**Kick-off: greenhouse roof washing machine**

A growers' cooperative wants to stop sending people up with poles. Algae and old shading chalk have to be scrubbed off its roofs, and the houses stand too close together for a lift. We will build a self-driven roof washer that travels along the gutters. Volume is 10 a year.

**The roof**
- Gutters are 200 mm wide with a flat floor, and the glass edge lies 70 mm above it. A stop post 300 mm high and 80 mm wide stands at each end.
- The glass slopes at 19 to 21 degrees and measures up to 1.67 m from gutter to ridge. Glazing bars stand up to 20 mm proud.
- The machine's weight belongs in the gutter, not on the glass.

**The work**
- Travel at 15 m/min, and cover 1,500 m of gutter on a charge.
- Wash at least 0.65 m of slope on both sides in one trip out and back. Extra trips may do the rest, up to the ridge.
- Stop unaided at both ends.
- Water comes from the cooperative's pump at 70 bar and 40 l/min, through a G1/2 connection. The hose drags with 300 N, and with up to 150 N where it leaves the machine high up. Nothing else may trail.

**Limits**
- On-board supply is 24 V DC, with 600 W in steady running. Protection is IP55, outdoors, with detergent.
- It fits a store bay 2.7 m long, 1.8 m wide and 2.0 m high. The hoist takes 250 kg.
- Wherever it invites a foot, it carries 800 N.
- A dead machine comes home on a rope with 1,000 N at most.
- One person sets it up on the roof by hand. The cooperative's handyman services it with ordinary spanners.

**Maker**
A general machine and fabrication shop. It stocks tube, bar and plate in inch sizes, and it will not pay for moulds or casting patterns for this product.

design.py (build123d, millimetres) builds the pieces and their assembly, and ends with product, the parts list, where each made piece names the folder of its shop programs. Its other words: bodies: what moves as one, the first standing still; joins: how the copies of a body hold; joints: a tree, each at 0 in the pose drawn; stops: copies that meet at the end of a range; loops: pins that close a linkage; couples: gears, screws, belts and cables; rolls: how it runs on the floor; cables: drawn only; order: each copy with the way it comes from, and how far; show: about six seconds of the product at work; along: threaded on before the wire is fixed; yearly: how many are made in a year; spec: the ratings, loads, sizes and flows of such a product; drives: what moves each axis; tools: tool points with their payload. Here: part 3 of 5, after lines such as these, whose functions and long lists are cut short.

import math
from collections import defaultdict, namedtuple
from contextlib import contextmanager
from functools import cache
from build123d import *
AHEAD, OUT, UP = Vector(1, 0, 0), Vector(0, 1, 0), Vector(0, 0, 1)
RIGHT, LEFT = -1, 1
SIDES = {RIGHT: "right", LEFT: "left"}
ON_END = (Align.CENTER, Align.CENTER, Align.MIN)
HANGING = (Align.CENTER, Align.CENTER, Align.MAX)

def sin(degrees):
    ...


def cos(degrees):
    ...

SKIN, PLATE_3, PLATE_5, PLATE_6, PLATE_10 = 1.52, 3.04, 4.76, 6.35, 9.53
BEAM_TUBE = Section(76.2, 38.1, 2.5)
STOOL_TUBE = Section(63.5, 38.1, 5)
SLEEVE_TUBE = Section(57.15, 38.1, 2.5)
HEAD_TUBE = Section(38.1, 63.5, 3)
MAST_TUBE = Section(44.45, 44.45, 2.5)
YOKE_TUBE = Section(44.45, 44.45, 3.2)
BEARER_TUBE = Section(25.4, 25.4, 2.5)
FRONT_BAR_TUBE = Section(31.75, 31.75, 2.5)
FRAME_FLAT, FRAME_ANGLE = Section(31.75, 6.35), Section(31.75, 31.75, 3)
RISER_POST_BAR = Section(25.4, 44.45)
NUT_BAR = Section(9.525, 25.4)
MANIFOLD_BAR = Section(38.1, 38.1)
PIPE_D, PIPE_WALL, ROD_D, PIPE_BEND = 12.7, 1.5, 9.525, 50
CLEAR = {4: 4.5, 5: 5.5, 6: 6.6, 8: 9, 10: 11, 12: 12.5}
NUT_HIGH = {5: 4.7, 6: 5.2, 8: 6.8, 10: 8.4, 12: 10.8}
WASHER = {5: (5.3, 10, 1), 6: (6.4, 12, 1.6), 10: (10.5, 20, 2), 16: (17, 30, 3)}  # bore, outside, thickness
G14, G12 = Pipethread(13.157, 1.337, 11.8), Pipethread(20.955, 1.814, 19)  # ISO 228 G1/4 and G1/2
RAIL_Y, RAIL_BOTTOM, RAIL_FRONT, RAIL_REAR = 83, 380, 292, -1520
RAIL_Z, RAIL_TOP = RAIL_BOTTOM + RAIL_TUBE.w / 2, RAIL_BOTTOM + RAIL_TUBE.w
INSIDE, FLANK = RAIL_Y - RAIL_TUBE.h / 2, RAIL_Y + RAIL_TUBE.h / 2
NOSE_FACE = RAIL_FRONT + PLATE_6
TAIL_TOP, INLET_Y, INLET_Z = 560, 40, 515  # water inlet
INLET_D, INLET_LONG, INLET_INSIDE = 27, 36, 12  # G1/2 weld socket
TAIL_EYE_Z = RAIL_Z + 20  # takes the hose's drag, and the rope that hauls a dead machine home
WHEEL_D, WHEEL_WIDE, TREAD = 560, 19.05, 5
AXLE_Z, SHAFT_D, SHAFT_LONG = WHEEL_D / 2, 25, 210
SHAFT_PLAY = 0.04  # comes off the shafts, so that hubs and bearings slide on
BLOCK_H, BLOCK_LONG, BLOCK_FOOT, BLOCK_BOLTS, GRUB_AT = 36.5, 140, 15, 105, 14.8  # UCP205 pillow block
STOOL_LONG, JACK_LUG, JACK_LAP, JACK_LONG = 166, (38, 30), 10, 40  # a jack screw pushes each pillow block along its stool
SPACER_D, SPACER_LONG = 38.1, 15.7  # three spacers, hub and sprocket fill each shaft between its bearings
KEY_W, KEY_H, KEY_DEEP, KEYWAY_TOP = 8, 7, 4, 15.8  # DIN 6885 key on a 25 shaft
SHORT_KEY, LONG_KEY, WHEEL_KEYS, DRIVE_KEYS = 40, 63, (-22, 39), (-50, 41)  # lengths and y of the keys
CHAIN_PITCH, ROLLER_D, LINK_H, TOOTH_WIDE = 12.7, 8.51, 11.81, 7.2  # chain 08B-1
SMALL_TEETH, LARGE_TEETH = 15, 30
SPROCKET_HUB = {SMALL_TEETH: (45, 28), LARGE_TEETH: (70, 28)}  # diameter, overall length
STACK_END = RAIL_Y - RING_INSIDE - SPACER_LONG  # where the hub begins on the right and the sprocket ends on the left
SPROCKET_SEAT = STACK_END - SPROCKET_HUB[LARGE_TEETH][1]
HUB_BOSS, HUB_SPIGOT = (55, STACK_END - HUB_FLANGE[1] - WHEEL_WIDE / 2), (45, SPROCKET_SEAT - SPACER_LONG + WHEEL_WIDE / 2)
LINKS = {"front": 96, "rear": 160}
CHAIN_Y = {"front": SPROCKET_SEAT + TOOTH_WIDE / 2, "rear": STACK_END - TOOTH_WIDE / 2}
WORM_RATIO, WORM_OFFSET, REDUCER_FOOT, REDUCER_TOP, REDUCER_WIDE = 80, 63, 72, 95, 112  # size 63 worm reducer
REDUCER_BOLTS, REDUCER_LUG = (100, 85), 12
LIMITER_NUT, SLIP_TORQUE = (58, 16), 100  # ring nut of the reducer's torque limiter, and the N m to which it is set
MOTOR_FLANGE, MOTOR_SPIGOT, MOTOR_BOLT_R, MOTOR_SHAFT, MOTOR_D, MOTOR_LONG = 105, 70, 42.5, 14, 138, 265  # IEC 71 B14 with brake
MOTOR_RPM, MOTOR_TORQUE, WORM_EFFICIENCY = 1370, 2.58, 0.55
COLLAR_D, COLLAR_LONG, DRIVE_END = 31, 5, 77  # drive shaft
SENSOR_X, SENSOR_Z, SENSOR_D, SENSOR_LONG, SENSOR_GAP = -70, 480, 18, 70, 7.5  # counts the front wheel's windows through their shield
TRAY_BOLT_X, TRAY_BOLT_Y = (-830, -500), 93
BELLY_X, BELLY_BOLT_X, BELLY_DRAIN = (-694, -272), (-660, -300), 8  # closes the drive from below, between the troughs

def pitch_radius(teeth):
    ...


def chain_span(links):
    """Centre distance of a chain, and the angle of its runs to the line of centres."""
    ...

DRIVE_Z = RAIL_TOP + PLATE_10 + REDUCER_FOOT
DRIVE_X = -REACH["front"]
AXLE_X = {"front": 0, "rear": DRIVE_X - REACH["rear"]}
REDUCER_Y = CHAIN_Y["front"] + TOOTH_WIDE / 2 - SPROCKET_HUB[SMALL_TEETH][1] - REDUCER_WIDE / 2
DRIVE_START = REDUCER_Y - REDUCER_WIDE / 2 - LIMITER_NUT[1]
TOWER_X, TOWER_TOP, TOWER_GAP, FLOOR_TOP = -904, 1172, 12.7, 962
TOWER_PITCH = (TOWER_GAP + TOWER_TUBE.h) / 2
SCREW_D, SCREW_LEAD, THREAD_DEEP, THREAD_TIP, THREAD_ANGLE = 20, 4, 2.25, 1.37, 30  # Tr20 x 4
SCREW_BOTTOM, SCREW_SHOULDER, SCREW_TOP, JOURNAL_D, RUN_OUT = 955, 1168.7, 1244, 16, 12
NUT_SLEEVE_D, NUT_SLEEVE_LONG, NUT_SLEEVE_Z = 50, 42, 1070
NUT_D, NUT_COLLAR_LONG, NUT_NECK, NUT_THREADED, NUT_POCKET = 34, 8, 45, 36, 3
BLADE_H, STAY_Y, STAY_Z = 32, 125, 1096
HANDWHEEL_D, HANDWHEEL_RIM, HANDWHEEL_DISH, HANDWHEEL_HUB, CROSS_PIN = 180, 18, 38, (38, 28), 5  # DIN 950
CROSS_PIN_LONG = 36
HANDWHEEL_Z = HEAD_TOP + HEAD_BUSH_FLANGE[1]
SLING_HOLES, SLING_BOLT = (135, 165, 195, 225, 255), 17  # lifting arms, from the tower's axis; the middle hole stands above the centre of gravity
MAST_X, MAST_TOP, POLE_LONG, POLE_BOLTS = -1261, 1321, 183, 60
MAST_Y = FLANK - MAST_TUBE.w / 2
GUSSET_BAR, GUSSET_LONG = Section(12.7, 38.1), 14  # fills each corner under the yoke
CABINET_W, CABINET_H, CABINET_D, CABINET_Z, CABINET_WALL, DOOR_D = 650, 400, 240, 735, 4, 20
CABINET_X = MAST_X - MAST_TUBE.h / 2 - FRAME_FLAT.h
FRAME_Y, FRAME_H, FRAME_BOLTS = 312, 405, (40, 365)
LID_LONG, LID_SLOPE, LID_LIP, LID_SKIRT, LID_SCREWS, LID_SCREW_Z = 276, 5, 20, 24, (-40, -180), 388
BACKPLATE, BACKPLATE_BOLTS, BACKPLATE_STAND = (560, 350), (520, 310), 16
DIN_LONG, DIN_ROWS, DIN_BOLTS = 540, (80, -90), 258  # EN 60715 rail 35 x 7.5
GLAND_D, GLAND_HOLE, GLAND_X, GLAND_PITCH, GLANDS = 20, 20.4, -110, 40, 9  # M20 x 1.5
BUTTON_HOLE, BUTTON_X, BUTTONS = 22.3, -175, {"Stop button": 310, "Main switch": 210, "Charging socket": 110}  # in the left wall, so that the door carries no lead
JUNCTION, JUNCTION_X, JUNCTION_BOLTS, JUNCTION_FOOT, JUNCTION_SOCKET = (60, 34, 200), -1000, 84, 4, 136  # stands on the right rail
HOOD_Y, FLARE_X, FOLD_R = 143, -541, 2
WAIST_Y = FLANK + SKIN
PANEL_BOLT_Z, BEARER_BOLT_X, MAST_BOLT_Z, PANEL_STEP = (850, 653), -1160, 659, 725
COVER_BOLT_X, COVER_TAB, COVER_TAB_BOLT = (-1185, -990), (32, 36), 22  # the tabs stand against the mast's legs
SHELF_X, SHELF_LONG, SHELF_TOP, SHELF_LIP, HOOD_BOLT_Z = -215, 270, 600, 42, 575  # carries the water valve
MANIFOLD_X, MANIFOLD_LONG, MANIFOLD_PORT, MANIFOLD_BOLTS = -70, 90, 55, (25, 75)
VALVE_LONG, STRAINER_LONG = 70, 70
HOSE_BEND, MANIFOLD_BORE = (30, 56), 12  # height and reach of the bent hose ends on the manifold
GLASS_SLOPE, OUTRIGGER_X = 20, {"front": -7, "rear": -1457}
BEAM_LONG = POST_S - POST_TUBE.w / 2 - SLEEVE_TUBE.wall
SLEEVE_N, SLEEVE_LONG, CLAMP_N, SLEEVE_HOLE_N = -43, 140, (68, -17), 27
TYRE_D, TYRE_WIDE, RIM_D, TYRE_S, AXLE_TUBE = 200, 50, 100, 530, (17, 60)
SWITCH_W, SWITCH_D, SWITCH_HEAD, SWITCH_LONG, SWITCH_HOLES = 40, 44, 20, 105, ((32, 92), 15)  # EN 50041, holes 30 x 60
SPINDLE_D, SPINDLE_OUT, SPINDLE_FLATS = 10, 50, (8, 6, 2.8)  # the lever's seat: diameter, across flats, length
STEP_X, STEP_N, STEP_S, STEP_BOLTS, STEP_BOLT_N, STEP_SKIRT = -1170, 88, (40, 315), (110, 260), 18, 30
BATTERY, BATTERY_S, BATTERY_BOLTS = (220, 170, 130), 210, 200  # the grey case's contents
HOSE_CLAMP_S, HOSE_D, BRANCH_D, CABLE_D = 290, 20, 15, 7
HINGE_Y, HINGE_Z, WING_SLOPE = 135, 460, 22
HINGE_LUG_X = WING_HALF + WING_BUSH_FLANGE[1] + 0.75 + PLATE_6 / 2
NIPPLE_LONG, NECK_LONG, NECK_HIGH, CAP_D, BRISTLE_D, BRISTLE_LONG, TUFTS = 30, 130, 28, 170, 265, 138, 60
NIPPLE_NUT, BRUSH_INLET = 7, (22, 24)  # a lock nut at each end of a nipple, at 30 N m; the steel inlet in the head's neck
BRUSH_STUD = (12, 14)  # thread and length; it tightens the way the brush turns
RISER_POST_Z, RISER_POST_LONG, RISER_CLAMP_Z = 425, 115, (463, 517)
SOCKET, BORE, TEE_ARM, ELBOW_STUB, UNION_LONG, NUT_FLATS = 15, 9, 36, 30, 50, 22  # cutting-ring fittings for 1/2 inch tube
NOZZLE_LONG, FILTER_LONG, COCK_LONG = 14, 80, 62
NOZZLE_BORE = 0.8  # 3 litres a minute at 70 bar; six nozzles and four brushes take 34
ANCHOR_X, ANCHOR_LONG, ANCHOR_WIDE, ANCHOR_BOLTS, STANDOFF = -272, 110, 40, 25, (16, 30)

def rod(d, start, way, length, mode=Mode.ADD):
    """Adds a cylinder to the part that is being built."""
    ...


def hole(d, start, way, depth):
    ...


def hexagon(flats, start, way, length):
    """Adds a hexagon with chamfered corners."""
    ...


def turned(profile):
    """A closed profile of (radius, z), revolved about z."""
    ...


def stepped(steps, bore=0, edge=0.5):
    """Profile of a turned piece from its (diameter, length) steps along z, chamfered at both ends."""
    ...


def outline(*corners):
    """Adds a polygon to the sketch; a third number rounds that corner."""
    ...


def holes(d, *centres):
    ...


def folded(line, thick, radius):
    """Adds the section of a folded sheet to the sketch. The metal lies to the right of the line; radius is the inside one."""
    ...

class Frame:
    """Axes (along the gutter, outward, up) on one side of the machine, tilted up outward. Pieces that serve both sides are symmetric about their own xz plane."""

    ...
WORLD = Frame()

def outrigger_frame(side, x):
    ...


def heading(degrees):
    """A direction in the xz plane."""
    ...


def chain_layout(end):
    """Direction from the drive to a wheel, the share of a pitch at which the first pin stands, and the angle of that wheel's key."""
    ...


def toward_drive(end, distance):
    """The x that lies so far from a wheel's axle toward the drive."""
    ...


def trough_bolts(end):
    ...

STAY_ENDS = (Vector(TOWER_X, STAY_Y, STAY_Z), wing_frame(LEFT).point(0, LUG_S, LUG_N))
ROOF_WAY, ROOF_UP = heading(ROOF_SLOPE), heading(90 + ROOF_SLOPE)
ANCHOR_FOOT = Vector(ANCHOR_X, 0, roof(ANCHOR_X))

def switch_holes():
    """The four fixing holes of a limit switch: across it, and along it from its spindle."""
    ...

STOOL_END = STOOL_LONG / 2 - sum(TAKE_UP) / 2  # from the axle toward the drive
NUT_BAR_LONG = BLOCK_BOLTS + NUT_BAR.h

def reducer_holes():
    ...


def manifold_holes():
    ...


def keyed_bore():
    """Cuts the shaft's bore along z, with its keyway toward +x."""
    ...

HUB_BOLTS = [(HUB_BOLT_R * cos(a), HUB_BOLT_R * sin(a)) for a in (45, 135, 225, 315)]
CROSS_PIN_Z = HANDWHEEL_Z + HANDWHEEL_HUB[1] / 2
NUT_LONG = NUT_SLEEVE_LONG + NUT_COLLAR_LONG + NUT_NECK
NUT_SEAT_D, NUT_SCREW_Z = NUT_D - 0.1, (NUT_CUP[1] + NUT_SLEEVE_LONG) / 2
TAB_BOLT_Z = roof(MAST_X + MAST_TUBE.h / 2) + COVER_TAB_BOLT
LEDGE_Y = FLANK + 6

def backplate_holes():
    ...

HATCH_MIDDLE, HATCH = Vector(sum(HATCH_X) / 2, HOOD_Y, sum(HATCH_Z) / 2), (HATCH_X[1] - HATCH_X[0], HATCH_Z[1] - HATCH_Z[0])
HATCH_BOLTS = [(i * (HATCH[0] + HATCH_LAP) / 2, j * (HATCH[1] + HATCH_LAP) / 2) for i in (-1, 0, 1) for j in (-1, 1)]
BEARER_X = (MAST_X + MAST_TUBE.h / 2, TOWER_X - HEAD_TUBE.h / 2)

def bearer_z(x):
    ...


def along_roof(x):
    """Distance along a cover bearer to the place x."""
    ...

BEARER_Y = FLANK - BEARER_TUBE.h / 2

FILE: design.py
def chain(end):
    """Closed round the small sprocket at the origin and the large one on +x."""
    small, large = pitch_radius(SMALL_TEETH), pitch_radius(LARGE_TEETH)
    (span, slant), phase = chain_span(LINKS[end]), chain_layout(end)[1]
    run, wrap = span * cos(slant) / CHAIN_PITCH, LARGE_TEETH * (0.5 - slant / 180)
    pins = []
    for s in (k + phase for k in range(LINKS[end])):
        if s < run:
            pins.append(Vector(s * CHAIN_PITCH, small).rotate(Axis.Z, -slant))
        elif s < run + wrap:
            pins.append(Vector(span, 0) + Vector(0, large).rotate(Axis.Z, -slant - (s - run) * 360 / LARGE_TEETH))
        elif s < 2 * run + wrap:
            pins.append(Vector(span, 0) + Vector((run + wrap - s) * CHAIN_PITCH, -large).rotate(Axis.Z, slant))
        else:
            pins.append(Vector(0, -small).rotate(Axis.Z, slant - (s - 2 * run - wrap) * 360 / SMALL_TEETH))
    with BuildPart() as inner:
        with BuildSketch():
            SlotCenterToCenter(CHAIN_PITCH, LINK_H)
        extrude(amount=5.65, both=True)
        Box(3 * CHAIN_PITCH, LINK_H, 7.75, mode=Mode.SUBTRACT)
        with GridLocations(CHAIN_PITCH, 0, 2, 1):
            Cylinder(ROLLER_D / 2, 7.75)
            Cylinder(2.3, 12, mode=Mode.SUBTRACT)
    with BuildPart() as outer:
        with BuildSketch():
            SlotCenterToCenter(CHAIN_PITCH, LINK_H)
        extrude(amount=7.25, both=True)
        Box(3 * CHAIN_PITCH, LINK_H, 11.4, mode=Mode.SUBTRACT)
        with GridLocations(CHAIN_PITCH, 0, 2, 1):
            Cylinder(2.2, 17)
    places = [Location((p + q) / 2, (0, 0, math.degrees(math.atan2(q.Y - p.Y, q.X - p.X)))) for p, q in zip(pins, pins[1:] + pins[:1])]
    return Part(Compound([(inner, outer)[k % 2].part.solid().moved(place) for k, place in enumerate(places)]).wrapped)


MOTOR_HOLES = [(MOTOR_BOLT_R * cos(a), MOTOR_BOLT_R * sin(a)) for a in (45, 135, 225, 315)]


def make_reducer_case():
    """The output turns about y; the worm stands upright behind it."""
    worm, half = Vector(-WORM_OFFSET, 0, 0), REDUCER_WIDE / 2
    with BuildPart() as case:
        rod(120, (0, -30, 0), OUT, 60)
        rod(76, (0, 3 - half, 0), OUT, 2 * half - 6)
        rod(60, worm - UP * REDUCER_FOOT, UP, REDUCER_FOOT + REDUCER_TOP)
        rod(MOTOR_FLANGE, worm + UP * REDUCER_TOP, -UP, REDUCER_LUG)
        with Locations((0, 0, -REDUCER_FOOT)):
            Box(144, 103, REDUCER_LUG, align=ON_END)
            Box(80, 60, 40, align=ON_END)
        hole(106, (0, -14, 0), OUT, 28)
        hole(40.1, (0, -half, 0), OUT, 2 * half)
        hole(26.1, worm + UP * REDUCER_TOP, -UP, REDUCER_TOP + 50)
        hole(34.1, worm + UP * 70, -UP, 10.1)
        hole(MOTOR_SPIGOT, worm + UP * REDUCER_TOP, -UP, 4)
        for x, y in reducer_holes():
            hole(CLEAR[8], (x, y, -REDUCER_FOOT), UP, REDUCER_LUG)
        for x, y in MOTOR_HOLES:
            hole(CLEAR[6], worm + Vector(x, y, REDUCER_TOP), -UP, REDUCER_LUG)
    return case.part


def make_reducer_wheel():
    with BuildPart() as wheel:
        Cylinder(20, REDUCER_WIDE)
        Cylinder(WORM_OFFSET - 13.5, 27.8)  # its friction cones are inside
        with BuildSketch(Plane.XY.offset(-REDUCER_WIDE / 2)):
            Circle(LIMITER_NUT[0] / 2)
            with PolarLocations(LIMITER_NUT[0] / 2, 4, 45):
                Rectangle(6, 7, mode=Mode.SUBTRACT)
        extrude(amount=-LIMITER_NUT[1])
        keyed_bore()
    return wheel.part


def make_reducer_worm():
    with BuildPart() as worm:
        rod(26, (0, 0, -49.9), UP, REDUCER_TOP + 44)
        rod(34, (0, 0, 60), UP, 9.9)
        hole(MOTOR_SHAFT, (0, 0, REDUCER_TOP), -UP, 32)
        with Locations((MOTOR_SHAFT / 2, 0, REDUCER_TOP)):
            Box(4.6, 5, 32, align=HANGING, mode=Mode.SUBTRACT)
    return worm.part


MOTOR_BOX = (112, 110)  # the terminal box's top from the axis, and its middle from the flange


def make_motor_housing():
    """The flange is z = 0 and the body rises along z."""
    with BuildPart() as housing:
        rod(MOTOR_SPIGOT, (0, 0, 0), -UP, 2.5)
        rod(MOTOR_FLANGE, (0, 0, 0), UP, 25)
        with BuildSketch(Plane.XY.offset(25)):
            Circle(58)
            with PolarLocations(62, 24):
                Rectangle(12, 3)
        extrude(amount=140)
        with Locations((MOTOR_BOX[0] - 30, 0, MOTOR_BOX[1])):
            Box(60, 94, 94)
        hole(20.1, (0, 0, -3), UP, 170)
        hole(66, (0, 0, 50), UP, 90.2)
        for x, y in MOTOR_HOLES:
            hole(6, (x, y, 0), UP, 11)
    return housing.part


def make_motor_rotor():
    with BuildPart() as rotor:
        rod(MOTOR_SHAFT, (0, 0, 0), -UP, 30)
        with Locations((MOTOR_SHAFT / 2, 0, -16)):
            Box(4, 5, 20)
        rod(20, (0, 0, 0), UP, 235)
        rod(65, (0, 0, 50.1), UP, 90)
        rod(110, (0, 0, 220), UP, 15)  # fan
    return rotor.part


def make_motor_brake():
    with BuildPart() as brake:
        rod(87, (0, 0, 165), UP, 42)
        hole(20.1, (0, 0, 165), UP, 42)
    return brake.part


def make_motor_cowl():
    with BuildPart() as cowl:
        r = MOTOR_D / 2
        add(turned([(r, 150), (r, MOTOR_LONG - 12), (r - 12, MOTOR_LONG), (0, MOTOR_LONG), (0, MOTOR_LONG - 1), (r - 12.4, MOTOR_LONG - 1), (r - 0.95, MOTOR_LONG - 12.4), (r - 0.95, 150)]))
        with BuildSketch(Plane.XY.offset(MOTOR_LONG)):
            with PolarLocations(34, 12):
                SlotOverall(32, 7)
        extrude(amount=-1, mode=Mode.SUBTRACT)
        with Locations((r, 0, 150)):
            Box(60, 96, 16, mode=Mode.SUBTRACT)
    return cowl.part


def make_wheel_sensor():
    with BuildPart() as sensor:
        rod(SENSOR_D, (0, 0, 0), UP, SENSOR_LONG)
    return sensor.part


def make_tyre():
    with BuildPart() as tyre:
        with BuildSketch(Plane.XZ):
            middle = (TYRE_D + RIM_D) / 4
            with Locations((middle, 0)):
                RectangleRounded((TYRE_D - RIM_D) / 2, TYRE_WIDE, 22)
            for turn in (-54, -33, -11, 11, 33, 54):  # grooves between the ribs
                with Locations((middle + 26 * cos(turn), 26 * sin(turn))):
                    Circle(2.2, mode=Mode.SUBTRACT)
        revolve(axis=Axis.Z)
    return tyre.part


def make_tyre_rim():
    half = [(AXLE_TUBE[0] / 2 + 0.05, 29), (19, 29), (21, 12), (40, 10), (46, 20), (RIM_D / 2 + 4, 21), (RIM_D / 2 + 4, 17), (RIM_D / 2, 4)]
    with BuildPart() as rim:
        add(turned(half + [(r, -z) for r, z in half[::-1]]))
        add(make_tyre(), mode=Mode.SUBTRACT)
        Cylinder(12.05, 40.1, mode=Mode.SUBTRACT)
    return rim.part


def make_tyre_axle():
    with BuildPart() as tube:
        Cylinder(AXLE_TUBE[0] / 2, AXLE_TUBE[1])
        Cylinder(12, 40)
        Cylinder(6.1, AXLE_TUBE[1], mode=Mode.SUBTRACT)
    return tube.part


def make_handwheel():
    with BuildPart() as wheel:
        with Locations((0, 0, HANDWHEEL_DISH)):
            Torus((HANDWHEEL_D - HANDWHEEL_RIM) / 2, HANDWHEEL_RIM / 2)
        rod(HANDWHEEL_HUB[0], (0, 0, 0), UP, HANDWHEEL_HUB[1])
        for turn in (100, 220, 340):
            root, tip = Vector(10, 0, 20).rotate(Axis.Z, turn), Vector((HANDWHEEL_D - HANDWHEEL_RIM) / 2 - 3, 0, HANDWHEEL_DISH - 1).rotate(Axis.Z, turn)
            with BuildSketch(Plane(root, x_dir=UP.cross(tip), z_dir=tip - root)):
                Ellipse(7, 4.5)
            extrude(amount=(tip - root).length)
        hole(JOURNAL_D, (0, 0, 0), UP, HANDWHEEL_DISH)
        hole(CROSS_PIN, (-HANDWHEEL_HUB[0], 0, HANDWHEEL_HUB[1] / 2), AHEAD, 2 * HANDWHEEL_HUB[0])
    return wheel.part


# ======== Bought: water ========

def fitting(*arms):
    """Cutting-ring fitting. Each arm (direction, length, kind) ends in a union nut on a socket, a standpipe, or a hose's ferrule."""
    with BuildPart() as body:
        if abs(arms[0][0].dot(arms[-1][0])) < 0.5:
            Box(19, 19, 19)
            fillet(body.edges(), 7)
        for way, length, kind in arms:
            rod(17, (0, 0, 0), way, length - SOCKET)
            if kind == "nut":
                hexagon(NUT_FLATS, way * (length - 16), way, 16)
            elif kind == "pipe":
                rod(PIPE_D, (0, 0, 0), way, length)
            else:
                rod(BRANCH_D + 5, way * (length - 30), way, 30)
        for way, length, kind in arms:
            hole(BORE - 0.2 * abs(way.Z), (0, 0, 0), way, length)
            if kind == "nut":
                hole(PIPE_D, way * length, -way, SOCKET)
    return body.part


def make_tee():
    return fitting((AHEAD, TEE_ARM, "nut"), (-AHEAD, TEE_ARM, "nut"), (UP, TEE_ARM, "nut"))


def make_elbow():
    return fitting((-UP, ELBOW_STUB, "pipe"), (AHEAD, TEE_ARM, "nut"))


def make_union():
    with BuildPart() as union:
        add(fitting((UP, UNION_LONG / 2, "nut"), (-UP, UNION_LONG / 2, "nut")))
        hexagon(19, (0, 0, -3), UP, 6)
        hole(BORE, (0, 0, -3), UP, 6)
    return union.part


def inline(length, flats, start, end):
    """A valve or holder along z, with a standpipe below z = 0 and a hexagon from start to end."""
    rod(PIPE_D, (0, 0, -SOCKET), UP, SOCKET + 1)
    rod(17, (0, 0, 1), UP, length - 2)
    hexagon(flats, (0, 0, start), UP, end - start)
    hole(BORE, (0, 0, -SOCKET), UP, SOCKET + length)


def union_nut(top):
    hexagon(NUT_FLATS, (0, 0, top - 16), UP, 16)
    hole(BORE, (0, 0, top - 16), UP, 16)
    hole(PIPE_D, (0, 0, top), -UP, SOCKET)


def make_line_filter():
    with BuildPart() as valve:
        inline(FILTER_LONG, 24, 4, FILTER_LONG - 22)
        union_nut(FILTER_LONG)
    return valve.part


def make_boom_cock():
    with BuildPart() as valve:
        inline(COCK_LONG, 25, 4, COCK_LONG - 22)
        union_nut(COCK_LONG)
        rod(9, (8, 0, 26), AHEAD, 16)
        with Locations((26, 0, 26)):
            Box(6, 14, 44)  # butterfly handle
    return valve.part


def nozzle_holder(length):
    with BuildPart() as holder:
        inline(length, 19, 5, 21)
        hexagon(20, (0, 0, length), -UP, length / 2)
        hole(BORE, (0, 0, 0), UP, length)
        hole(G14.d, (0, 0, length), -UP, 11)
    return holder.part


def make_nozzle():
    with BuildPart() as nozzle:
        rod(G14.d, (0, 0, 0), -UP, 9)
        hexagon(14, (0, 0, 0), UP, 8)
        rod(11, (0, 0, 8), UP, NOZZLE_LONG - 8)
        hole(6, (0, 0, -9), UP, 18)
        hole(NOZZLE_BORE, (0, 0, 0), UP, NOZZLE_LONG)
    return nozzle.part


FERRULE, PORT_THREAD = 40, 9


def make_riser_hose_end():
    with BuildPart() as end:
        add(fitting((-UP, ELBOW_STUB, "pipe"), (AHEAD, FERRULE + 8, "hose")))
    return end.part


def make_branch_hose_end():
    with BuildPart() as end:
        rod(G14.d, (0, 0, 0), -UP, PORT_THREAD)
        hexagon(19, (0, 0, 0), UP, 10)
        rod(14, (0, 0, 10), UP, 4)
        rod(BRANCH_D + 4, (0, 0, 14), UP, FERRULE - 14)
        hole(7, (0, 0, -PORT_THREAD), UP, FERRULE + PORT_THREAD)
    return end.part


def hose_bend(hose):
    """A hose end that turns square toward +x."""
    high, reach = HOSE_BEND
    with BuildPart() as end:
        with BuildLine() as middle:
            FilletPolyline((0, 0, -PORT_THREAD), (0, 0, high), (reach, 0, high), radius=18)
        with BuildSketch(Plane.XY.offset(-PORT_THREAD)):
            Circle(6)
        sweep()
        rod(G14.d, (0, 0, 0), -UP, PORT_THREAD)
        hexagon(19, (0, 0, 0), UP, 10)
        rod(hose + 4, (reach, 0, high), -AHEAD, FERRULE - 14)
        with BuildSketch(Plane.XY.offset(-PORT_THREAD)):
            Circle(3.5)
        sweep(path=middle.line, mode=Mode.SUBTRACT)
    return end.part


def make_brush_nipple():
    with BuildPart() as nipple:
        rod(G14.d, (0, 0, -PORT_THREAD), UP, NIPPLE_LONG + 2 * PORT_THREAD)
        hexagon(17, (0, 0, NIPPLE_LONG / 3), UP, NIPPLE_LONG / 3)
        hole(7, (0, 0, -PORT_THREAD), UP, NIPPLE_LONG + 2 * PORT_THREAD)
    return nipple.part


FEED_TEE_DROP, FEED_TEE_HALF, FEED_ELBOW = 46, 24, (38, 62)  # run below the bar, half the run; the elbow's height and reach
BULKHEAD_NUT, FEED_NUT_UP, FEED_THREAD = 10, 14, 12  # above the bar: the tee's own nut, then the elbow's swivel nut

def make_feed_tee():
    """Bulkhead tee; its collar is z = 0 and its M16 stem passes up through the front bar."""
    with BuildPart() as tee:
        rod(16, (0, 0, -FEED_TEE_DROP), UP, FEED_TEE_DROP + FRONT_BAR_TUBE.w + FEED_NUT_UP + FEED_THREAD)
        hexagon(24, (0, 0, 0), -UP, 8)
        rod(22, (-FEED_TEE_HALF, 0, -FEED_TEE_DROP), AHEAD, 2 * FEED_TEE_HALF)
        hole(BORE, (0, 0, -FEED_TEE_DROP), UP, 120)
        hole(BORE + 1, (-FEED_TEE_HALF, 0, -FEED_TEE_DROP), AHEAD, 2 * FEED_TEE_HALF)
        for k in (-1, 1):
            hole(G14.d, (k * FEED_TEE_HALF, 0, -FEED_TEE_DROP), -k * AHEAD, 11)
    return tee.part


def make_feed_elbow():
    high, reach = FEED_ELBOW
    with BuildPart() as elbow:
        with BuildLine():
            FilletPolyline((0, 0, 0), (0, 0, high), (reach, 0, high), radius=18)
        with BuildSketch():
            Circle(7)
        sweep()
        hexagon(24, (0, 0, 0), UP, 18)
        rod(HOSE_D + 4, (reach - 36, 0, high), AHEAD, 36)
        with BuildLine():
            FilletPolyline((0, 0, 0), (0, 0, high), (reach, 0, high), radius=18)
        with BuildSketch():
            Circle(BORE / 2)
        sweep(mode=Mode.SUBTRACT)
        hole(16, (0, 0, 0), UP, FEED_THREAD)
    return elbow.part


NECK_END = Vector(NECK_LONG, 0, NECK_HIGH)


def make_brush_inlet():
    with BuildPart() as inlet:
        hexagon(BRUSH_INLET[0], NECK_END, -AHEAD, BRUSH_INLET[1])
        hole(G14.d, NECK_END, -AHEAD, 11)
        hole(8, NECK_END, -AHEAD, BRUSH_INLET[1])
    return inlet.part


def make_brush_head():
    """Holds the turbine and its gearing; the neck points along +x."""
    r = CAP_D / 2
    with BuildPart() as head:
        with BuildSketch(Plane.XZ):
            outline((0, 0), (r, 0, 2), (r, 16, 8), (r - 32, 44, 10), (0, 44))
        revolve(axis=Axis.Z)
        with BuildSketch(Plane(Vector(20, 0, 23), x_dir=OUT, z_dir=AHEAD)):
            RectangleRounded(96, 34, 15)
        with BuildSketch(Plane(NECK_END, x_dir=OUT, z_dir=AHEAD)):
            RectangleRounded(32, 30, 14)
        loft()
        with BuildSketch(Plane.XY.offset(42)):  # sunk panel
            Circle(42)
            outline((10, -34), (62, -10, 6), (62, 10, 6), (10, 34))
        extrude(amount=5, mode=Mode.SUBTRACT)
        for x in (0, 32):  # bosses of the case screws
            rod(11, (x, 0, 30), UP, 17)
        add(make_brush_inlet(), mode=Mode.SUBTRACT)
        hole(G14.d + 1, NECK_END, -AHEAD, 12)
        hole(9, NECK_END, -AHEAD, 40)
        hole(15.1, (0, 0, 0), UP, 10)
        hole(70.2, (0, 0, 9.9), UP, 16.2)
    return head.part


def make_brush_spindle():
    with BuildPart() as spindle:
        rod(15, (0, 0, -1), UP, 12)
        rod(70, (0, 0, 10), UP, 16)
        rod(BRUSH_STUD[0], (0, 0, -1), -UP, BRUSH_STUD[1])
    return spindle.part


def make_brush():
    root, tip, bore, hub = CAP_D / 2 - 12, BRISTLE_D / 2, BRUSH_STUD[0] / 2, -1 - BRUSH_STUD[1]
    with BuildPart() as brush:
        add(turned([(bore, -1), (root + 4, -1), (root + 4, -9), (root - 7, -9), (tip - 22, 10 - BRISTLE_LONG), (tip - 55, 10 - BRISTLE_LONG), (root - 30, -9), (15, -9), (14, hub), (bore, hub)]))
        with BuildPart(mode=Mode.PRIVATE) as tuft:
            with BuildSketch(Plane((root - 1, 0, -9))):
                RegularPolygon(3.6, 6)
            with BuildSketch(Plane((tip - 6, 0, -BRISTLE_LONG))):
                RegularPolygon(6.2, 6)
            loft(ruled=True)
        with PolarLocations(0, TUFTS):
            add(tuft.part)
    return brush.part


def make_water_valve():
    """Its outlet thread lies below z = 0; the coil stands toward +x."""
    with BuildPart() as valve:
        rod(G12.d, (0, 0, 0), -UP, 12)
        hexagon(30, (0, 0, 0), UP, VALVE_LONG)
        rod(26, (0, 0, VALVE_LONG / 2), AHEAD, 30)
        with Locations((52, 0, VALVE_LONG / 2)):
            Box(44, 38, 44)
        hole(12, (0, 0, -12), UP, VALVE_LONG + 12)
        hole(G12.d, (0, 0, VALVE_LONG), -UP, 14)
    return valve.part


def make_strainer():
    with BuildPart() as strainer:
        rod(G12.d, (0, 0, 0), -UP, 12)
        hexagon(27, (0, 0, 0), UP, STRAINER_LONG)
        rod(24, (0, 0, 45), heading(-35), 48)
        hole(12, (0, 0, -12), UP, STRAINER_LONG + 12)
        hole(G12.d, (0, 0, STRAINER_LONG), -UP, 14)
    return strainer.part


def make_supply_hose_end():
    with BuildPart() as end:
        rod(G12.d, (0, 0, 0), -UP, 12)
        hexagon(27, (0, 0, 0), UP, 10)
        rod(HOSE_D + 4, (0, 0, 10), UP, FERRULE - 10)
        hole(12, (0, 0, -12), UP, FERRULE + 12)
    return end.part


def make_water_inlet():
    """G1/2 socket that is welded through the tail plate."""
    with BuildPart() as inlet:
        add(turned(stepped([(INLET_D, INLET_LONG)], G12.d)))
    return inlet.part


# ======== Bought: electrics ========

def switch_body(spindle):
    """Its back is z = 0 and its head stands on the origin; spindle gives the start and direction of the bore."""
    with BuildPart() as body:
        with Locations(((SWITCH_HEAD + SWITCH_LONG) / 2, 0, 0)):
            Box(SWITCH_LONG - SWITCH_HEAD, SWITCH_W, SWITCH_D - 5, align=ON_END)
        with Locations((62, 0, 0)):
            Box(46, SWITCH_W - 4, SWITCH_D, align=ON_END)  # lid
        for x in (46, 78):  # its screws
            rod(7, (x, 0, SWITCH_D), UP, 1.5)
            with Locations((x, 0, SWITCH_D + 0.5)):
                Box(1.2, 8, 2, align=ON_END, mode=Mode.SUBTRACT)
        with Locations((1, 0, 3)):
            Box(2 * SWITCH_HEAD - 2, 36, 36, align=ON_END)
        hexagon(22, (SWITCH_LONG, 0, 20), AHEAD, 7)
        rod(18, (SWITCH_LONG + 7, 0, 20), AHEAD, 16)  # gland
        for y, x in switch_holes():
            hole(CLEAR[5], (x, y, 0), UP, SWITCH_D)
        start, way = spindle
        hole(SPINDLE_D + 0.1, start + way * 20, way, 30)
        hole(16.1, start + way * 24.95, way, 6.1)
    return body.part


SPINDLE_ASIDE = 21  # the end switches have their heads turned a quarter, toward the machine's middle


def make_feeler_switch():
    return switch_body((Vector(), UP))


def make_nose_switch():
    return switch_body((Vector(0, SPINDLE_ASIDE, SPINDLE_ASIDE), -OUT))


def make_tail_switch():
    return switch_body((Vector(0, -SPINDLE_ASIDE, SPINDLE_ASIDE), OUT))


def make_switch_spindle():
    d, flats, length = SPINDLE_FLATS
    with BuildPart() as spindle:
        rod(SPINDLE_D, (0, 0, 20.1), UP, SPINDLE_OUT - 20.1)
        rod(16, (0, 0, 25), UP, 6)  # cam
        with BuildSketch(Plane.XY.offset(SPINDLE_OUT)):
            Circle(d / 2)
            Rectangle(d, flats, mode=Mode.INTERSECT)
        extrude(amount=length)
        hole(5, (0, 0, SPINDLE_OUT + length), -UP, 12)
    return spindle.part


def make_battery():
    with BuildPart() as battery:
        with BuildSketch():
            RectangleRounded(BATTERY[1], BATTERY[0], 6)
        extrude(amount=-BATTERY[2])
        rod(18, (-BATTERY[1] / 2, 0, -40), -AHEAD, 14)  # gland of its two-core lead
        for k in (-1, 1):
            hole(6, (0, k * BATTERY_BOLTS / 2, 0), -UP, 12)
    return battery.part


CABINET_THREADS = [(8, Vector(0, k * FRAME_Y, z), -AHEAD, 16) for k in SIDES for z in FRAME_BOLTS] \
    + [(6, Vector(-BACKPLATE_STAND, y, CABINET_H / 2 + z), AHEAD, 11) for y, z in backplate_holes()] \
    + [(5, Vector(x, k * CABINET_W / 2, LID_SCREW_Z), -k * OUT, 10) for k in SIDES for x in LID_SCREWS]
GLAND_AT = [Vector(GLAND_X, (k - (GLANDS - 1) / 2) * GLAND_PITCH, 0) for k in range(GLANDS)] + [Vector(GLAND_X + 50, k * 100, 0) for k in (-1, 1)]


def make_cabinet():
    """Its origin is the middle of its back's lower edge; it opens toward -x."""
    deep = CABINET_D - DOOR_D
    with BuildPart() as box:
        with Locations((-deep / 2, 0, CABINET_H / 2)):
            Box(deep, CABINET_W, CABINET_H)
        with Locations((-deep / 2 - CABINET_WALL, 0, CABINET_H / 2)):
            Box(deep, CABINET_W - 2 * CABINET_WALL, CABINET_H - 2 * CABINET_WALL, mode=Mode.SUBTRACT)
        for d, start, way, depth in CABINET_THREADS:
            rod(2 * d + 4, start, way, depth + 2)
            hole(d, start, way, depth)
        for at in GLAND_AT:
            hole(GLAND_HOLE, at, UP, CABINET_WALL)
        for z in BUTTONS.values():
            hole(BUTTON_HOLE, (BUTTON_X, CABINET_W / 2, z), -OUT, CABINET_WALL)
    return box.part


def make_cabinet_door():
    with BuildPart() as door:
        with Locations((DOOR_D / 2 - CABINET_D, 0, CABINET_H / 2)):
            Box(DOOR_D, CABINET_W - 4, CABINET_H - 4)
        fillet(door.faces().sort_by(Axis.X)[0].edges(), 3)
        with Locations((DOOR_D / 2 - CABINET_D + CABINET_WALL, 0, CABINET_H / 2)):
            Box(DOOR_D, CABINET_W - 4 - 2 * CABINET_WALL, CABINET_H - 4 - 2 * CABINET_WALL, mode=Mode.SUBTRACT)
        rod(28, (-CABINET_D, 0, 40), -AHEAD, 6)  # quarter-turn lock
    return door.part


def make_gland():
    with BuildPart() as gland:
        rod(GLAND_D, (0, 0, 0), -UP, 9)
        hexagon(24, (0, 0, 0), UP, 5)
        add(turned([(0, 5), (11.5, 5), (11.5, 20), (8.5, 26), (0, 26)]))
        hole(12.5, (0, 0, -9), UP, 35)
    return gland.part


def make_din_rail():
    with BuildPart() as rail:
        with BuildSketch(Plane.YZ):
            folded([(-17.5, 7.5), (-12.5, 7.5), (-12.5, 1), (12.5, 1), (12.5, 7.5), (17.5, 7.5)], 1, 0.5)
        extrude(amount=DIN_LONG / 2, both=True)
        for k in (-1, 1):
            hole(CLEAR[5], (k * DIN_BOLTS, 0, 0), UP, 1)
    return rail.part


def device(wide, high, deep):
    """A housing that clips over both lips of the 35 mm rail, with a row of terminals at top and bottom."""
    with BuildPart() as housing:
        with BuildSketch(Plane.YZ):
            outline((-high / 2, 3), (high / 2, 3), (high / 2, 0.7 * deep), (0.3 * high, 0.7 * deep), (0.3 * high, deep, 2), (-0.3 * high, deep, 2), (-0.3 * high, 0.7 * deep), (-high / 2, 0.7 * deep))
            with Locations((0, 7)):
                Rectangle(35, 1, mode=Mode.SUBTRACT)
            with Locations((0, 4)):
                Rectangle(33.8, 6, mode=Mode.SUBTRACT)
        extrude(amount=wide / 2, both=True)
    return housing.part


def panel_knob(head, high):
    with BuildPart() as knob:
        rod(22, (0, 0, 0), -UP, 16)
        add(turned([(0, 0), (15, 0), (15, 11), (9, 11), (9, 20), (head / 2, 20), (head / 2, high - 8), (head / 2 - 8, high), (0, high)]))
    return knob.part


def make_contact_block():
    with BuildPart() as block:
        Cylinder(14.5, 8, align=ON_END)
        with Locations((0, 0, 8)):
            Box(38, 30, 35, align=ON_END)
        hole(22, (0, 0, 0), UP, 14)
    return block.part


def make_junction_box():
    """Carries the capped socket for a vent switch."""
    with BuildPart() as box:
        with BuildSketch():
            RectangleRounded(JUNCTION_BOLTS + 14, JUNCTION[1], 3)
            holes(CLEAR[5], *[(k * JUNCTION_BOLTS / 2, 0) for k in (-1, 1)])
        extrude(amount=JUNCTION_FOOT)
        with BuildSketch():
            RectangleRounded(*JUNCTION[:2], 4)
        extrude(amount=JUNCTION[2])
        hexagon(20, (-6, -JUNCTION[1] / 2, JUNCTION_SOCKET), -OUT, 8)
        rod(13, (-6, -JUNCTION[1] / 2, JUNCTION_SOCKET), -OUT, 22)
    return box.part


# ======== Where each copy goes, in the order of assembly ========

PLACES, BODIES, JOINS, JOINTS, STOPS, LOOPS, COUPLES, DRIVES, CABLES, TOOLS = defaultdict(list), defaultdict(list), [], [], [], [], [], [], [], []
STEPS, ON_BODY = [[]], ["frame"]


def place(name, at, body=None, **joins):
    """Records a copy, its body and its joins (weld=..., press=...), and gives the copy's name."""
    PLACES[name].append(at)
    copy = f"{name}-{len(PLACES[name])}"
    BODIES[body or ON_BODY[-1]].append(copy)
    for kind, others in joins.items():
        JOINS.extend([copy, other, kind] for other in ([others] if isinstance(others, str) else others))
    return copy


def step(copies, way=None, travel=60, **how):
    STEPS[-1].append({"put": copies, **({"from": list(way), "travel": travel} if way else {}), **how})


def fit(name, at, way=None, travel=60, body=None, how={}, **joins):
    """A copy that is put in by a step of its own, coming from the given way."""
    copy = place(name, at, body, **joins)
    step([copy], way, travel, **how)
    return copy


def screw(name, frame, point, axis, body=None, x=None, travel=20, **joins):
    """A fastener that comes in along its own axis."""
    length = float(name.rpartition("x")[2]) if name[-1].isdigit() and "x" in name.split()[-1] else travel
    return fit(name, frame.at(Vector(point), axis, x), frame.way(axis), length + 2, body, **joins)


def rivet(d, frame, point, axis, tube):
    fit(f"Rivet nut M{d}", frame.at(Vector(point), axis, axis.cross(Vector(1, 2, 3))), frame.way(axis), 20, crimp=tube)


def clamp_bolt(name, frame, nut, axis, head, body=None):
    """A bolt that sets something through the weld nut at that place, with its jam nut; head is its distance from there."""
    screw("Jam nut M10", frame, Vector(nut) + axis * NUT_HIGH[10], axis, body)
    return screw(name, frame, Vector(nut) + axis * head, axis, body)


def nth(name, side):
    """The right or the left one of a pair of copies."""
    return f"{name}-{1 + (side == LEFT)}"


@contextmanager
def aside(name, way=None, travel=100, body=None, **how):
    """What is fitted inside is built on the bench and goes in as one."""
    STEPS.append([])
    ON_BODY.append(body or ON_BODY[-1])
    yield
    ON_BODY.pop()
    steps = STEPS.pop()
    STEPS[-1].append({"group": name, "steps": steps})
    step([f"@{name}"], way, travel, **how)


def joint(name, kind, on, at, axis, **more):
    JOINTS.append({"name": name, "type": kind, "on": on, "moves": name, "at": list(at), "axis": list(axis), **more})


OUTWARD, JACK_Z = {"front": AHEAD, "rear": -AHEAD}, AXLE_Z + BLOCK_H - BLOCK_FOOT / 2


def weld_chassis():
    """All seams are TIG welds."""
    start = Vector(RAIL_REAR, RAIL_Y, RAIL_Z)
    rail = {RIGHT: fit("Right rail", Frame(RIGHT).at(start, AHEAD, UP))}
    nose = fit("Nose plate", WORLD.at((RAIL_FRONT + PLATE_6 / 2, 0, 0), UP, OUT), AHEAD, weld=rail[RIGHT])
    rail[LEFT] = fit("Left rail", WORLD.at(start, AHEAD, UP), OUT, weld=nose)
    for end in AXLE_X:
        cheek = fit(f"{end.title()} roof cheek", Location(), -OUT, weld=rail[LEFT])
        fit(f"{end.title()} chain roof", Location(), -OUT, weld=[rail[LEFT], cheek])
    tail = fit("Tail plate", WORLD.at((RAIL_REAR - PLATE_6 / 2, 0, 0), UP, OUT), -AHEAD, weld=rail.values())
    screw("Weld nut", WORLD, (RAIL_REAR, 0, TAIL_EYE_Z), AHEAD, weld=tail)
    fit("Water inlet", WORLD.at((RAIL_REAR + INLET_INSIDE, INLET_Y, INLET_Z), -AHEAD), -AHEAD, weld=tail)
    fit("Riser post", Pos(NOSE_FACE + RISER_POST_BAR.w / 2, 0, RISER_POST_Z), AHEAD, weld=nose)
    fit("Motor bed", Pos(DRIVE_X, 0, RAIL_TOP), UP, weld=rail.values())
    fit("Sensor bracket", Pos(SENSOR_X, PLATE_5 / 2 - INSIDE, SENSOR_Z), UP, weld=rail[RIGHT])
    legs, posts, masts = [], {}, {}
    for k in SIDES:
        side = Frame(k)
        for end in AXLE_X:
            x, outward = toward_drive(end, STOOL_END), OUTWARD[end]
            stool = fit("Bearing stool", side.at((x, RAIL_Y, RAIL_BOTTOM - STOOL_TUBE.w / 2), outward, UP), -UP, weld=rail[k])
            fit("Jack lug", side.at((x, RAIL_Y, JACK_Z), -outward, UP), -UP, weld=stool)
        legs.append(fit("Shelf leg", side.at((SHELF_X, RAIL_Y, RAIL_TOP)), UP, weld=rail[k]))
        for j in (-1, 1):
            fit("Hinge lug", side.at((TOWER_X + j * HINGE_LUG_X, HINGE_Y, HINGE_Z), UP, OUT), side.way(OUT), weld=rail[k])
            posts[k, j] = fit("Tower post", side.at((TOWER_X + j * TOWER_PITCH, RAIL_Y, RAIL_TOP), UP, OUT), AHEAD * j, weld=rail[k])
        masts[k] = fit("Mast leg", side.at((MAST_X, MAST_Y, RAIL_TOP), UP, OUT), UP, weld=rail[k])
        fit("Cover bearer", side.at((BEARER_X[0], BEARER_Y, bearer_z(BEARER_X[0])), ROOF_WAY, ROOF_UP), side.way(OUT), weld=[masts[k], posts[k, -1]])
        f = outrigger_frame(k, STEP_X)
        fit("Step beam", f.at((0, 0, 0), OUT, UP), f.way(OUT), weld=rail[k])
        for end, x in OUTRIGGER_X.items():
            f = outrigger_frame(k, x)
            beam = fit(f"{end.title()} beam", f.at((0, 0, 0), OUT, UP), f.way(OUT), weld=rail[k])
            sleeve = fit("Post sleeve", f.at((0, BEAM_LONG + SLEEVE_TUBE.w / 2, SLEEVE_N), UP, OUT), f.way(OUT), weld=beam)
            for n in CLAMP_N:
                screw("Weld nut", f, (0, BEAM_LONG + SLEEVE_TUBE.w, n), OUT, weld=sleeve)
            if end == "front":
                fit("Clamp plate", f.at((0, HOSE_CLAMP_S, -BEAM_TUBE.w / 2), -UP, OUT), f.way(-UP), weld=beam)
    shelf = fit("Shelf", Pos(SHELF_X, 0, SHELF_TOP), UP, weld=legs)
    for k in SIDES:
        screw("Small weld nut", Frame(k), (SHELF_X, HOOD_Y - SKIN - PLATE_3, HOOD_BOLT_Z), -OUT, weld=shelf)
    fit("Tower floor", Pos(TOWER_X, 0, FLOOR_TOP), AHEAD, 80, weld=posts.values())
    with aside("crosshead", UP, 110, "lift"):
        sleeve = fit("Nut sleeve", Pos(TOWER_X, 0, NUT_SLEEVE_Z))
        for k in SIDES:
            fit("Lift blade", Frame(k).at(STAY_ENDS[0], UP, OUT), OUT * k, weld=sleeve)
    middle = TOWER_TOP + HEAD_TUBE.w / 2
    head = fit("Tower head", WORLD.at((TOWER_X, PLATE_6 - FLANK, middle), OUT, UP), UP, weld=posts.values())
    for k in SIDES:
        with aside(f"{SIDES[k]} head cap", OUT * k, 30):
            cap = fit("Head cap", Frame(k).at((TOWER_X, FLANK - PLATE_6 / 2, middle)), weld=head)
            for j in (-1, 1):
                screw("Weld nut", Frame(k), (TOWER_X + j * SLING_BOLT, FLANK - PLATE_6, middle), -OUT, weld=cap)
    yoke = fit("Mast yoke", WORLD.at((MAST_X, -MAST_Y, MAST_TOP - YOKE_TUBE.w / 2), OUT, UP), UP, weld=masts.values())
    for k in SIDES:
        corner, across = Vector(MAST_X, FLANK - MAST_TUBE.w, MAST_TOP - YOKE_TUBE.w), UP.rotate(Axis.X, 45)
        fit("Mast gusset", Frame(k).at(corner - UP * (GUSSET_LONG * sin(45)), across, across.cross(AHEAD)), AHEAD, weld=[masts[k], yoke])
    x, half = CABINET_X + FRAME_FLAT.h / 2, FRAME_FLAT.w / 2
    rails = [fit("Frame rail", WORLD.at((x, half - FRAME_Y, CABINET_Z + z), OUT, UP), -AHEAD, weld=masts.values()) for z in (half, FRAME_H - half)]
    for k in SIDES:
        fit("Frame upright", WORLD.at((CABINET_X, k * (FRAME_Y + half), CABINET_Z + FRAME_H * (k == RIGHT)), UP * k, -OUT * k), OUT * k, weld=rails)
        fit("Frame ledge", Frame(k).at((CABINET_X + FRAME_FLAT.h + half, LEDGE_Y, CABINET_Z + FRAME_FLAT.h / 2), OUT, AHEAD), AHEAD, weld=rails[0])


KEY_FLOOR, KEY_TOP = SHAFT_D / 2 - KEY_DEEP, SHAFT_D / 2 - KEY_DEEP + KEY_H


def fit_running_gear():
    """Worm and chains turn both wheels at 8.6 rpm, or 15 m a minute."""
    large = {}
    for end, x in AXLE_X.items():
        body, axle, key = f"{end} wheel", Vector(x, 0, AXLE_Z), heading(chain_layout(end)[2])
        on_shaft = lambda y, way=OUT: WORLD.at(axle + OUT * y, way, key)
        with aside(body, -UP, 320, body):
            fit("Wheel shaft", on_shaft(-SHAFT_LONG / 2))
            for y in WHEEL_KEYS:
                fit(f"Key {SHORT_KEY}", WORLD.at(axle + OUT * y + key * KEY_FLOOR, key, OUT), key, 20)
            with aside(f"{end} disc", -OUT, 130):
                disc = fit("Gutter wheel", on_shaft(0))
                fit("Wheel tread", on_shaft(0), how={"in_place": "wound"}, glue=disc)
                if end == "front":
                    for k in (-1, 1):
                        fit("Window shield", on_shaft(k * WHEEL_WIDE / 2, OUT * k), OUT * k, glue=disc)
                fit("Wheel hub", on_shaft(-STACK_END), -OUT)
                for a, b in HUB_BOLTS:
                    screw("Bolt M8x30", WORLD, (on_shaft(HUB_BOSS[1] - STACK_END) * Pos(a, b)).position, -OUT)
            screw("Set screw M6x12", WORLD, axle + OUT * (HUB_BOSS[1] / 2 - STACK_END) + key * (KEY_TOP + 12), key, x=OUT)
            fit("Shaft spacer", on_shaft(SPROCKET_SEAT - SPACER_LONG), OUT, 110)
            hub = OUTWARD[end].X * OUT
            large[end] = fit("Wheel sprocket", on_shaft(CHAIN_Y[end], hub), OUT, 100)
            screw("Set screw M6x16", WORLD, axle + OUT * CHAIN_Y[end] + hub * (SPROCKET_HUB[LARGE_TEETH][1] / 2) + key * (KEY_TOP + 16), key, x=OUT)
            for k in SIDES:
                fit("Shaft spacer", on_shaft(k * STACK_END, OUT * k), OUT * k)
                step([place("Pillow block", WORLD.at((x, k * RAIL_Y, AXLE_Z + BLOCK_H), -UP), "frame"), place("Bearing ring", on_shaft(k * RAIL_Y, OUT * k))], OUT * k)
                screw("Set screw M6x6", WORLD, axle + OUT * (k * (RAIL_Y + GRUB_AT)) - key * ((SHAFT_D - SHAFT_PLAY) / 2 + 6), -key, x=OUT)
        for k in SIDES:
            outward, inside = OUTWARD[end], AXLE_Z + BLOCK_H + STOOL_TUBE.wall + NUT_BAR.w / 2
            fit("Nut bar", WORLD.at((x - NUT_BAR_LONG / 2, k * RAIL_Y, inside), AHEAD, UP), outward, STOOL_LONG)
            for j in (-1, 1):
                seat = Vector(x + j * BLOCK_BOLTS / 2, k * RAIL_Y, AXLE_Z + BLOCK_H - BLOCK_FOOT)
                screw("Washer M10", WORLD, seat, -UP)
                screw("Bolt M10x35", WORLD, seat - UP * WASHER[10][2], -UP)
            screw("Jam nut M8", WORLD, (toward_drive(end, STOOL_END + PLATE_10), k * RAIL_Y, JACK_Z), -outward)
            screw(f"Bolt M8x{JACK_LONG}", WORLD, (toward_drive(end, BLOCK_LONG / 2 + JACK_LONG), k * RAIL_Y, JACK_Z), -outward)
        joint(body, "hinge", "frame", axle, OUT)

    output = Vector(DRIVE_X, REDUCER_Y, DRIVE_Z)
    worm, on_drive = output - AHEAD * WORM_OFFSET, lambda y, way=OUT: WORLD.at((DRIVE_X, y, DRIVE_Z), way, UP)
    small = {}
    with aside("gear motor", UP, 300, "travel"):
        step([place("Reducer case", Pos(output), "frame"), place("Reducer wheel", on_drive(REDUCER_Y)), place("Reducer worm", Pos(worm), "motor rotor")])
        flange = Pos(worm + UP * REDUCER_TOP)
        step([place("Motor rotor", flange, "motor rotor"), *[place(f"Motor {part}", flange, "frame") for part in ("housing", "brake", "cowl")]], UP)
        for x, y in MOTOR_HOLES:
            screw("Bolt M6x20", WORLD, worm + Vector(x, y, REDUCER_TOP - REDUCER_LUG), -UP, "frame")
        with aside("keyed drive shaft", -OUT, 200):
            fit("Drive shaft", on_drive(DRIVE_START - COLLAR_LONG))
            for y in DRIVE_KEYS:
                fit(f"Key {LONG_KEY}", WORLD.at((DRIVE_X, y, DRIVE_Z + KEY_FLOOR), UP, OUT), UP, 20)
        for end, hub in (("front", -OUT), ("rear", OUT)):
            small[end] = fit("Drive sprocket", on_drive(CHAIN_Y[end], hub), OUT, 90)
            screw("Set screw M6x8", WORLD, Vector(DRIVE_X, CHAIN_Y[end], DRIVE_Z + KEY_TOP + 8) + hub * (SPROCKET_HUB[SMALL_TEETH][1] / 2), UP)
    for x, y in reducer_holes():
        screw("Bolt M8x20", WORLD, output + Vector(x, y, REDUCER_LUG - REDUCER_FOOT), UP)
    for end in LINKS:
        belt = fit(f"{end.title()} chain", WORLD.at((DRIVE_X, CHAIN_Y[end], DRIVE_Z), -OUT, heading(chain_layout(end)[0])), how={"in_place": "threaded"})
        COUPLES.append({"follows": f"{end} wheel", "drive": "travel", "between": [large[end], small[end]], "belt": belt})
    joint("travel", "hinge", "frame", output, OUT)
    joint("motor rotor", "hinge", "frame", worm, UP)
    COUPLES.append({"follows": "motor rotor", "drive": "travel", "ratio": WORM_RATIO, "between": ["Reducer worm-1", "Reducer wheel-1"], "unit": True})
    torque = MOTOR_TORQUE * WORM_RATIO * WORM_EFFICIENCY
    DRIVES.append({"joint": "travel", "by": ["Motor housing-1", "Motor rotor-1"], "rated": round(min(torque, SLIP_TORQUE)), "peak": SLIP_TORQUE, "speed": round(6 * MOTOR_RPM / WORM_RATIO), "brake": True})

    with aside("sensor", -OUT, 80):
        fit("Wheel sensor", WORLD.at((SENSOR_X, SENSOR_Y, SENSOR_Z), -OUT))
        fit("Sensor nut", WORLD.at((SENSOR_X, -INSIDE, SENSOR_Z), -OUT), -OUT)
    fit("Sensor nut", WORLD.at((SENSOR_X, PLATE_5 - INSIDE, SENSOR_Z), OUT), how={"path": [[0, INSIDE - PLATE_5 + SENSOR_Y + 1, 0], [0, 0, 100]]})


def fit_guards():
    """Troughs and belly plate unbolt from below, the tray from above."""
    for end in LINKS:
        for x in trough_bolts(end):
            rivet(6, WORLD, (x, RAIL_Y, RAIL_BOTTOM), -UP, "Left rail-1")
        with aside(f"{end} trough", -UP, 380):
            band = fit(f"{end.title()} trough band", Location())
            fit(f"{end.title()} trough wall", Location(), -OUT, weld=band)
            fit(f"{end.title()} trough hanger", Location(), OUT, weld=band)
        for x in trough_bolts(end):
            screw("Bolt M6x16", WORLD, (x, RAIL_Y, RAIL_BOTTOM - SKIN), -UP)
    belly_bolts = [(Vector(x, k * RAIL_Y, RAIL_BOTTOM), f"{word.title()} rail-1") for x in BELLY_BOLT_X for k, word in SIDES.items()]
    for point, rail in belly_bolts:
        rivet(6, WORLD, point, -UP, rail)
    fit("Belly plate", Pos(0, 0, RAIL_BOTTOM), how={"path": [[0, 0, -5], [0, -300, 0]]})
    for point, _ in belly_bolts:
        screw("Bolt M6x16", WORLD, point - UP * SKIN, -UP)
    for x in TRAY_BOLT_X:
        rivet(6, WORLD, (x, TRAY_BOLT_Y, RAIL_TOP), UP, "Left rail-1")
    fit("Cable tray", Location(), how={"path": [[0, 0, 32], [0, 100, 0], [0, 0, 200]]})
    for x in TRAY_BOLT_X:
        screw("Bolt M6x16", WORLD, (x, TRAY_BOLT_Y, RAIL_TOP + SKIN), UP)


SENSOR_Y = -WHEEL_WIDE / 2 - SENSOR_GAP
WATER_Z = SHELF_TOP + MANIFOLD_BAR.w / 2
SIDE_PORT, TOP_PORT = (Vector(MANIFOLD_X + MANIFOLD_PORT, 0, WATER_Z) + way * (MANIFOLD_BAR.w / 2) for way in (OUT, UP))
TOP_PORT_AIM = AHEAD.rotate(Axis.Z, -60)
RISER_HOSE_START = TOP_PORT + UP * HOSE_BEND[0] + TOP_PORT_AIM * HOSE_BEND[1]


def fit_water_supply():
    """These pipe threads are made tight with anaerobic sealant."""
    with aside("water valves", UP, 60):
        fit("Manifold", WORLD.at((MANIFOLD_X, 0, WATER_Z), AHEAD, UP))
        for name, x in (("Water valve", 0), ("Supply hose end", VALVE_LONG)):
            screw(name, WORLD, (MANIFOLD_X - x, 0, WATER_Z), -AHEAD)
        screw("Branch hose bend", WORLD, TOP_PORT, UP, x=TOP_PORT_AIM)
        for k in SIDES:
            screw("Main hose bend", Frame(k), SIDE_PORT, OUT)
    for x, y in manifold_holes():
        screw("Cap screw M5x50", WORLD, (MANIFOLD_X + x, y, SHELF_TOP + MANIFOLD_BAR.w), UP)
        screw("Lock nut M5", WORLD, (MANIFOLD_X + x, y, SHELF_TOP - PLATE_3), -UP)
    for k in (-1, 1):
        rivet(5, WORLD, (JUNCTION_X + k * JUNCTION_BOLTS / 2, -RAIL_Y, RAIL_TOP), UP, "Right rail-1")
    fit("Junction box", Pos(JUNCTION_X, -RAIL_Y, RAIL_TOP), how={"path": [[0, 0, 60], [0, -200, 0]]})
    for k in (-1, 1):
        screw("Cap screw M5x16", WORLD, (JUNCTION_X + k * JUNCTION_BOLTS / 2, -RAIL_Y, RAIL_TOP + JUNCTION_FOOT), UP)
    tail = RAIL_REAR - PLATE_6
    screw("Supply hose end", WORLD, (RAIL_REAR + INLET_INSIDE, INLET_Y, INLET_Z), AHEAD)
    screw("Strainer", WORLD, (RAIL_REAR + INLET_INSIDE - INLET_LONG, INLET_Y, INLET_Z), -AHEAD, x=-UP)  # outside and leg down, to be emptied
    screw("Eye M10", WORLD, (tail, 0, TAIL_EYE_Z), -AHEAD)


LIFT_DOWN, LIFT_UP = FLOOR_TOP - NUT_SLEEVE_Z, SCREW_SHOULDER - NUT_SLEEVE_Z - NUT_LONG


def fit_lift():
    axis = Vector(TOWER_X, 0, 0)
    nut = fit("Lift nut", Pos(axis + UP * NUT_SLEEVE_Z), body="lift", how={"path": [[0, 0, -NUT_LONG - 5], [70, 0, 0]]})
    lowered = {copy: [0, 0, -60] for copy in BODIES["lift"]}
    fit("Nut collar", WORLD.at(axis + UP * (NUT_SLEEVE_Z + NUT_SLEEVE_LONG + NUT_COLLAR_LONG), -UP), AHEAD, 70, "lift", {"aside": lowered}, press=nut)
    for k in (-1, 1):
        screw("Set screw M6x10", WORLD, axis + Vector(k * (NUT_D / 2 - NUT_POCKET + 10), 0, NUT_SLEEVE_Z + NUT_SCREW_Z), AHEAD * k, "lift")
    fit("Head bush", WORLD.at(axis + UP * HANDWHEEL_Z, -UP), UP, press="Tower head-1")
    thrust = fit("Washer M16", Pos(axis + UP * SCREW_SHOULDER), AHEAD, body="handwheel")  # keeps screw and bush from rising
    spindle = fit("Lift screw", Pos(axis + UP * SCREW_BOTTOM), -UP, 300, "handwheel", {"lead": SCREW_LEAD, "at": list(axis + UP * SCREW_BOTTOM)})
    joint("handwheel", "hinge", "frame", axis + UP * HANDWHEEL_Z, UP, range=[-360 * LIFT_UP / SCREW_LEAD, -360 * LIFT_DOWN / SCREW_LEAD], holds_by=[nut, spindle])
    joint("lift", "slide", "frame", axis + UP * STAY_Z, UP, range=[LIFT_DOWN, LIFT_UP], holds_by=[nut, spindle])
    COUPLES.append({"follows": "lift", "drive": "handwheel", "ratio": -SCREW_LEAD / 360, "between": [nut, spindle]})
    STOPS.extend([{"joint": "lift", "at": LIFT_DOWN, "between": ["Nut sleeve-1", "Tower floor-1"]}, {"joint": "lift", "at": LIFT_UP, "between": [nut, thrust]}])

def fit_covers():
    """Motor, brake and water valve are served through the hatch. The hood lifts off for an overhaul only, with the boom out of its cock, the handwheel unpinned and the lifting arms unbolted."""
    under = Vector(BEARER_X[0], 0, bearer_z(BEARER_X[0])) + ROOF_UP * (BEARER_TUBE.w / 2)
    on_top = [under + ROOF_WAY * along_roof(x) + OUT * BEARER_Y for x in COVER_BOLT_X]

    def on_flank(k):
        posts = [(TOWER_X + j * TOWER_PITCH, z, f"Tower post-{2 * (k == LEFT) + 1 + (j > 0)}") for j in (-1, 1) for z in PANEL_BOLT_Z]
        return [(BEARER_BOLT_X, bearer_z(BEARER_BOLT_X), nth("Cover bearer", k)), (MAST_X, MAST_BOLT_Z, nth("Mast leg", k)), *posts]

    for k in SIDES:
        for x, z, tube in on_flank(k):
            rivet(6, Frame(k), (x, FLANK, z), OUT, tube)
        for point in on_top:
            rivet(6, Frame(k), point, ROOF_UP, nth("Cover bearer", k))
        rivet(6, Frame(k), (BEARER_X[0], MAST_Y, TAB_BOLT_Z), AHEAD, nth("Mast leg", k))
    fit("Rear cover", WORLD.at(under, ROOF_UP, ROOF_WAY), UP, 450)
    with aside("hood", path=[[15, 0, 0], [0, 0, 720]]):  # corner seams, ground flush
        top = fit("Hood top", Location())
        for k, word in SIDES.items():
            fit(f"{word.title()} hood side", Location(), OUT * k, weld=top)
        for k in (-1, 1):
            fit("Anchor post", WORLD.at(ANCHOR_FOOT + ROOF_WAY * (k * ANCHOR_BOLTS), ROOF_UP, ROOF_WAY), ROOF_UP, weld=top)
        round_hatch = [HATCH_MIDDLE + Vector(x, 0, z) for x, z in HATCH_BOLTS]
        for point in round_hatch:
            screw("Small weld nut", WORLD, point - OUT * SKIN, -OUT, weld="Left hood side-1")
    fit("Hatch", WORLD.at(HATCH_MIDDLE, OUT), OUT)
    for point in round_hatch:
        screw("Bolt M6x12", WORLD, point + OUT * SKIN, OUT)
    for k in SIDES:
        side = Frame(k)
        fit("Rear panel", side.at((0, FLANK + SKIN / 2, 0)), OUT * k)
        for x, z, _ in on_flank(k):
            screw("Bolt M6x16", side, (x, WAIST_Y, z), OUT)
        screw("Bolt M6x12", side, (SHELF_X, HOOD_Y, HOOD_BOLT_Z), OUT)
        screw("Bolt M6x16", side, (BEARER_X[0] + SKIN, MAST_Y, TAB_BOLT_Z), AHEAD)
        for point in on_top:
            screw("Bolt M6x16", side, point + ROOF_UP * SKIN, ROOF_UP, x=OUT)
    fit("Handwheel", Pos(TOWER_X, 0, HANDWHEEL_Z), UP, body="handwheel")
    fit("Cross pin", WORLD.at((TOWER_X - CROSS_PIN_LONG / 2, 0, CROSS_PIN_Z), AHEAD), AHEAD, 40, "handwheel", press="Lift screw-1")
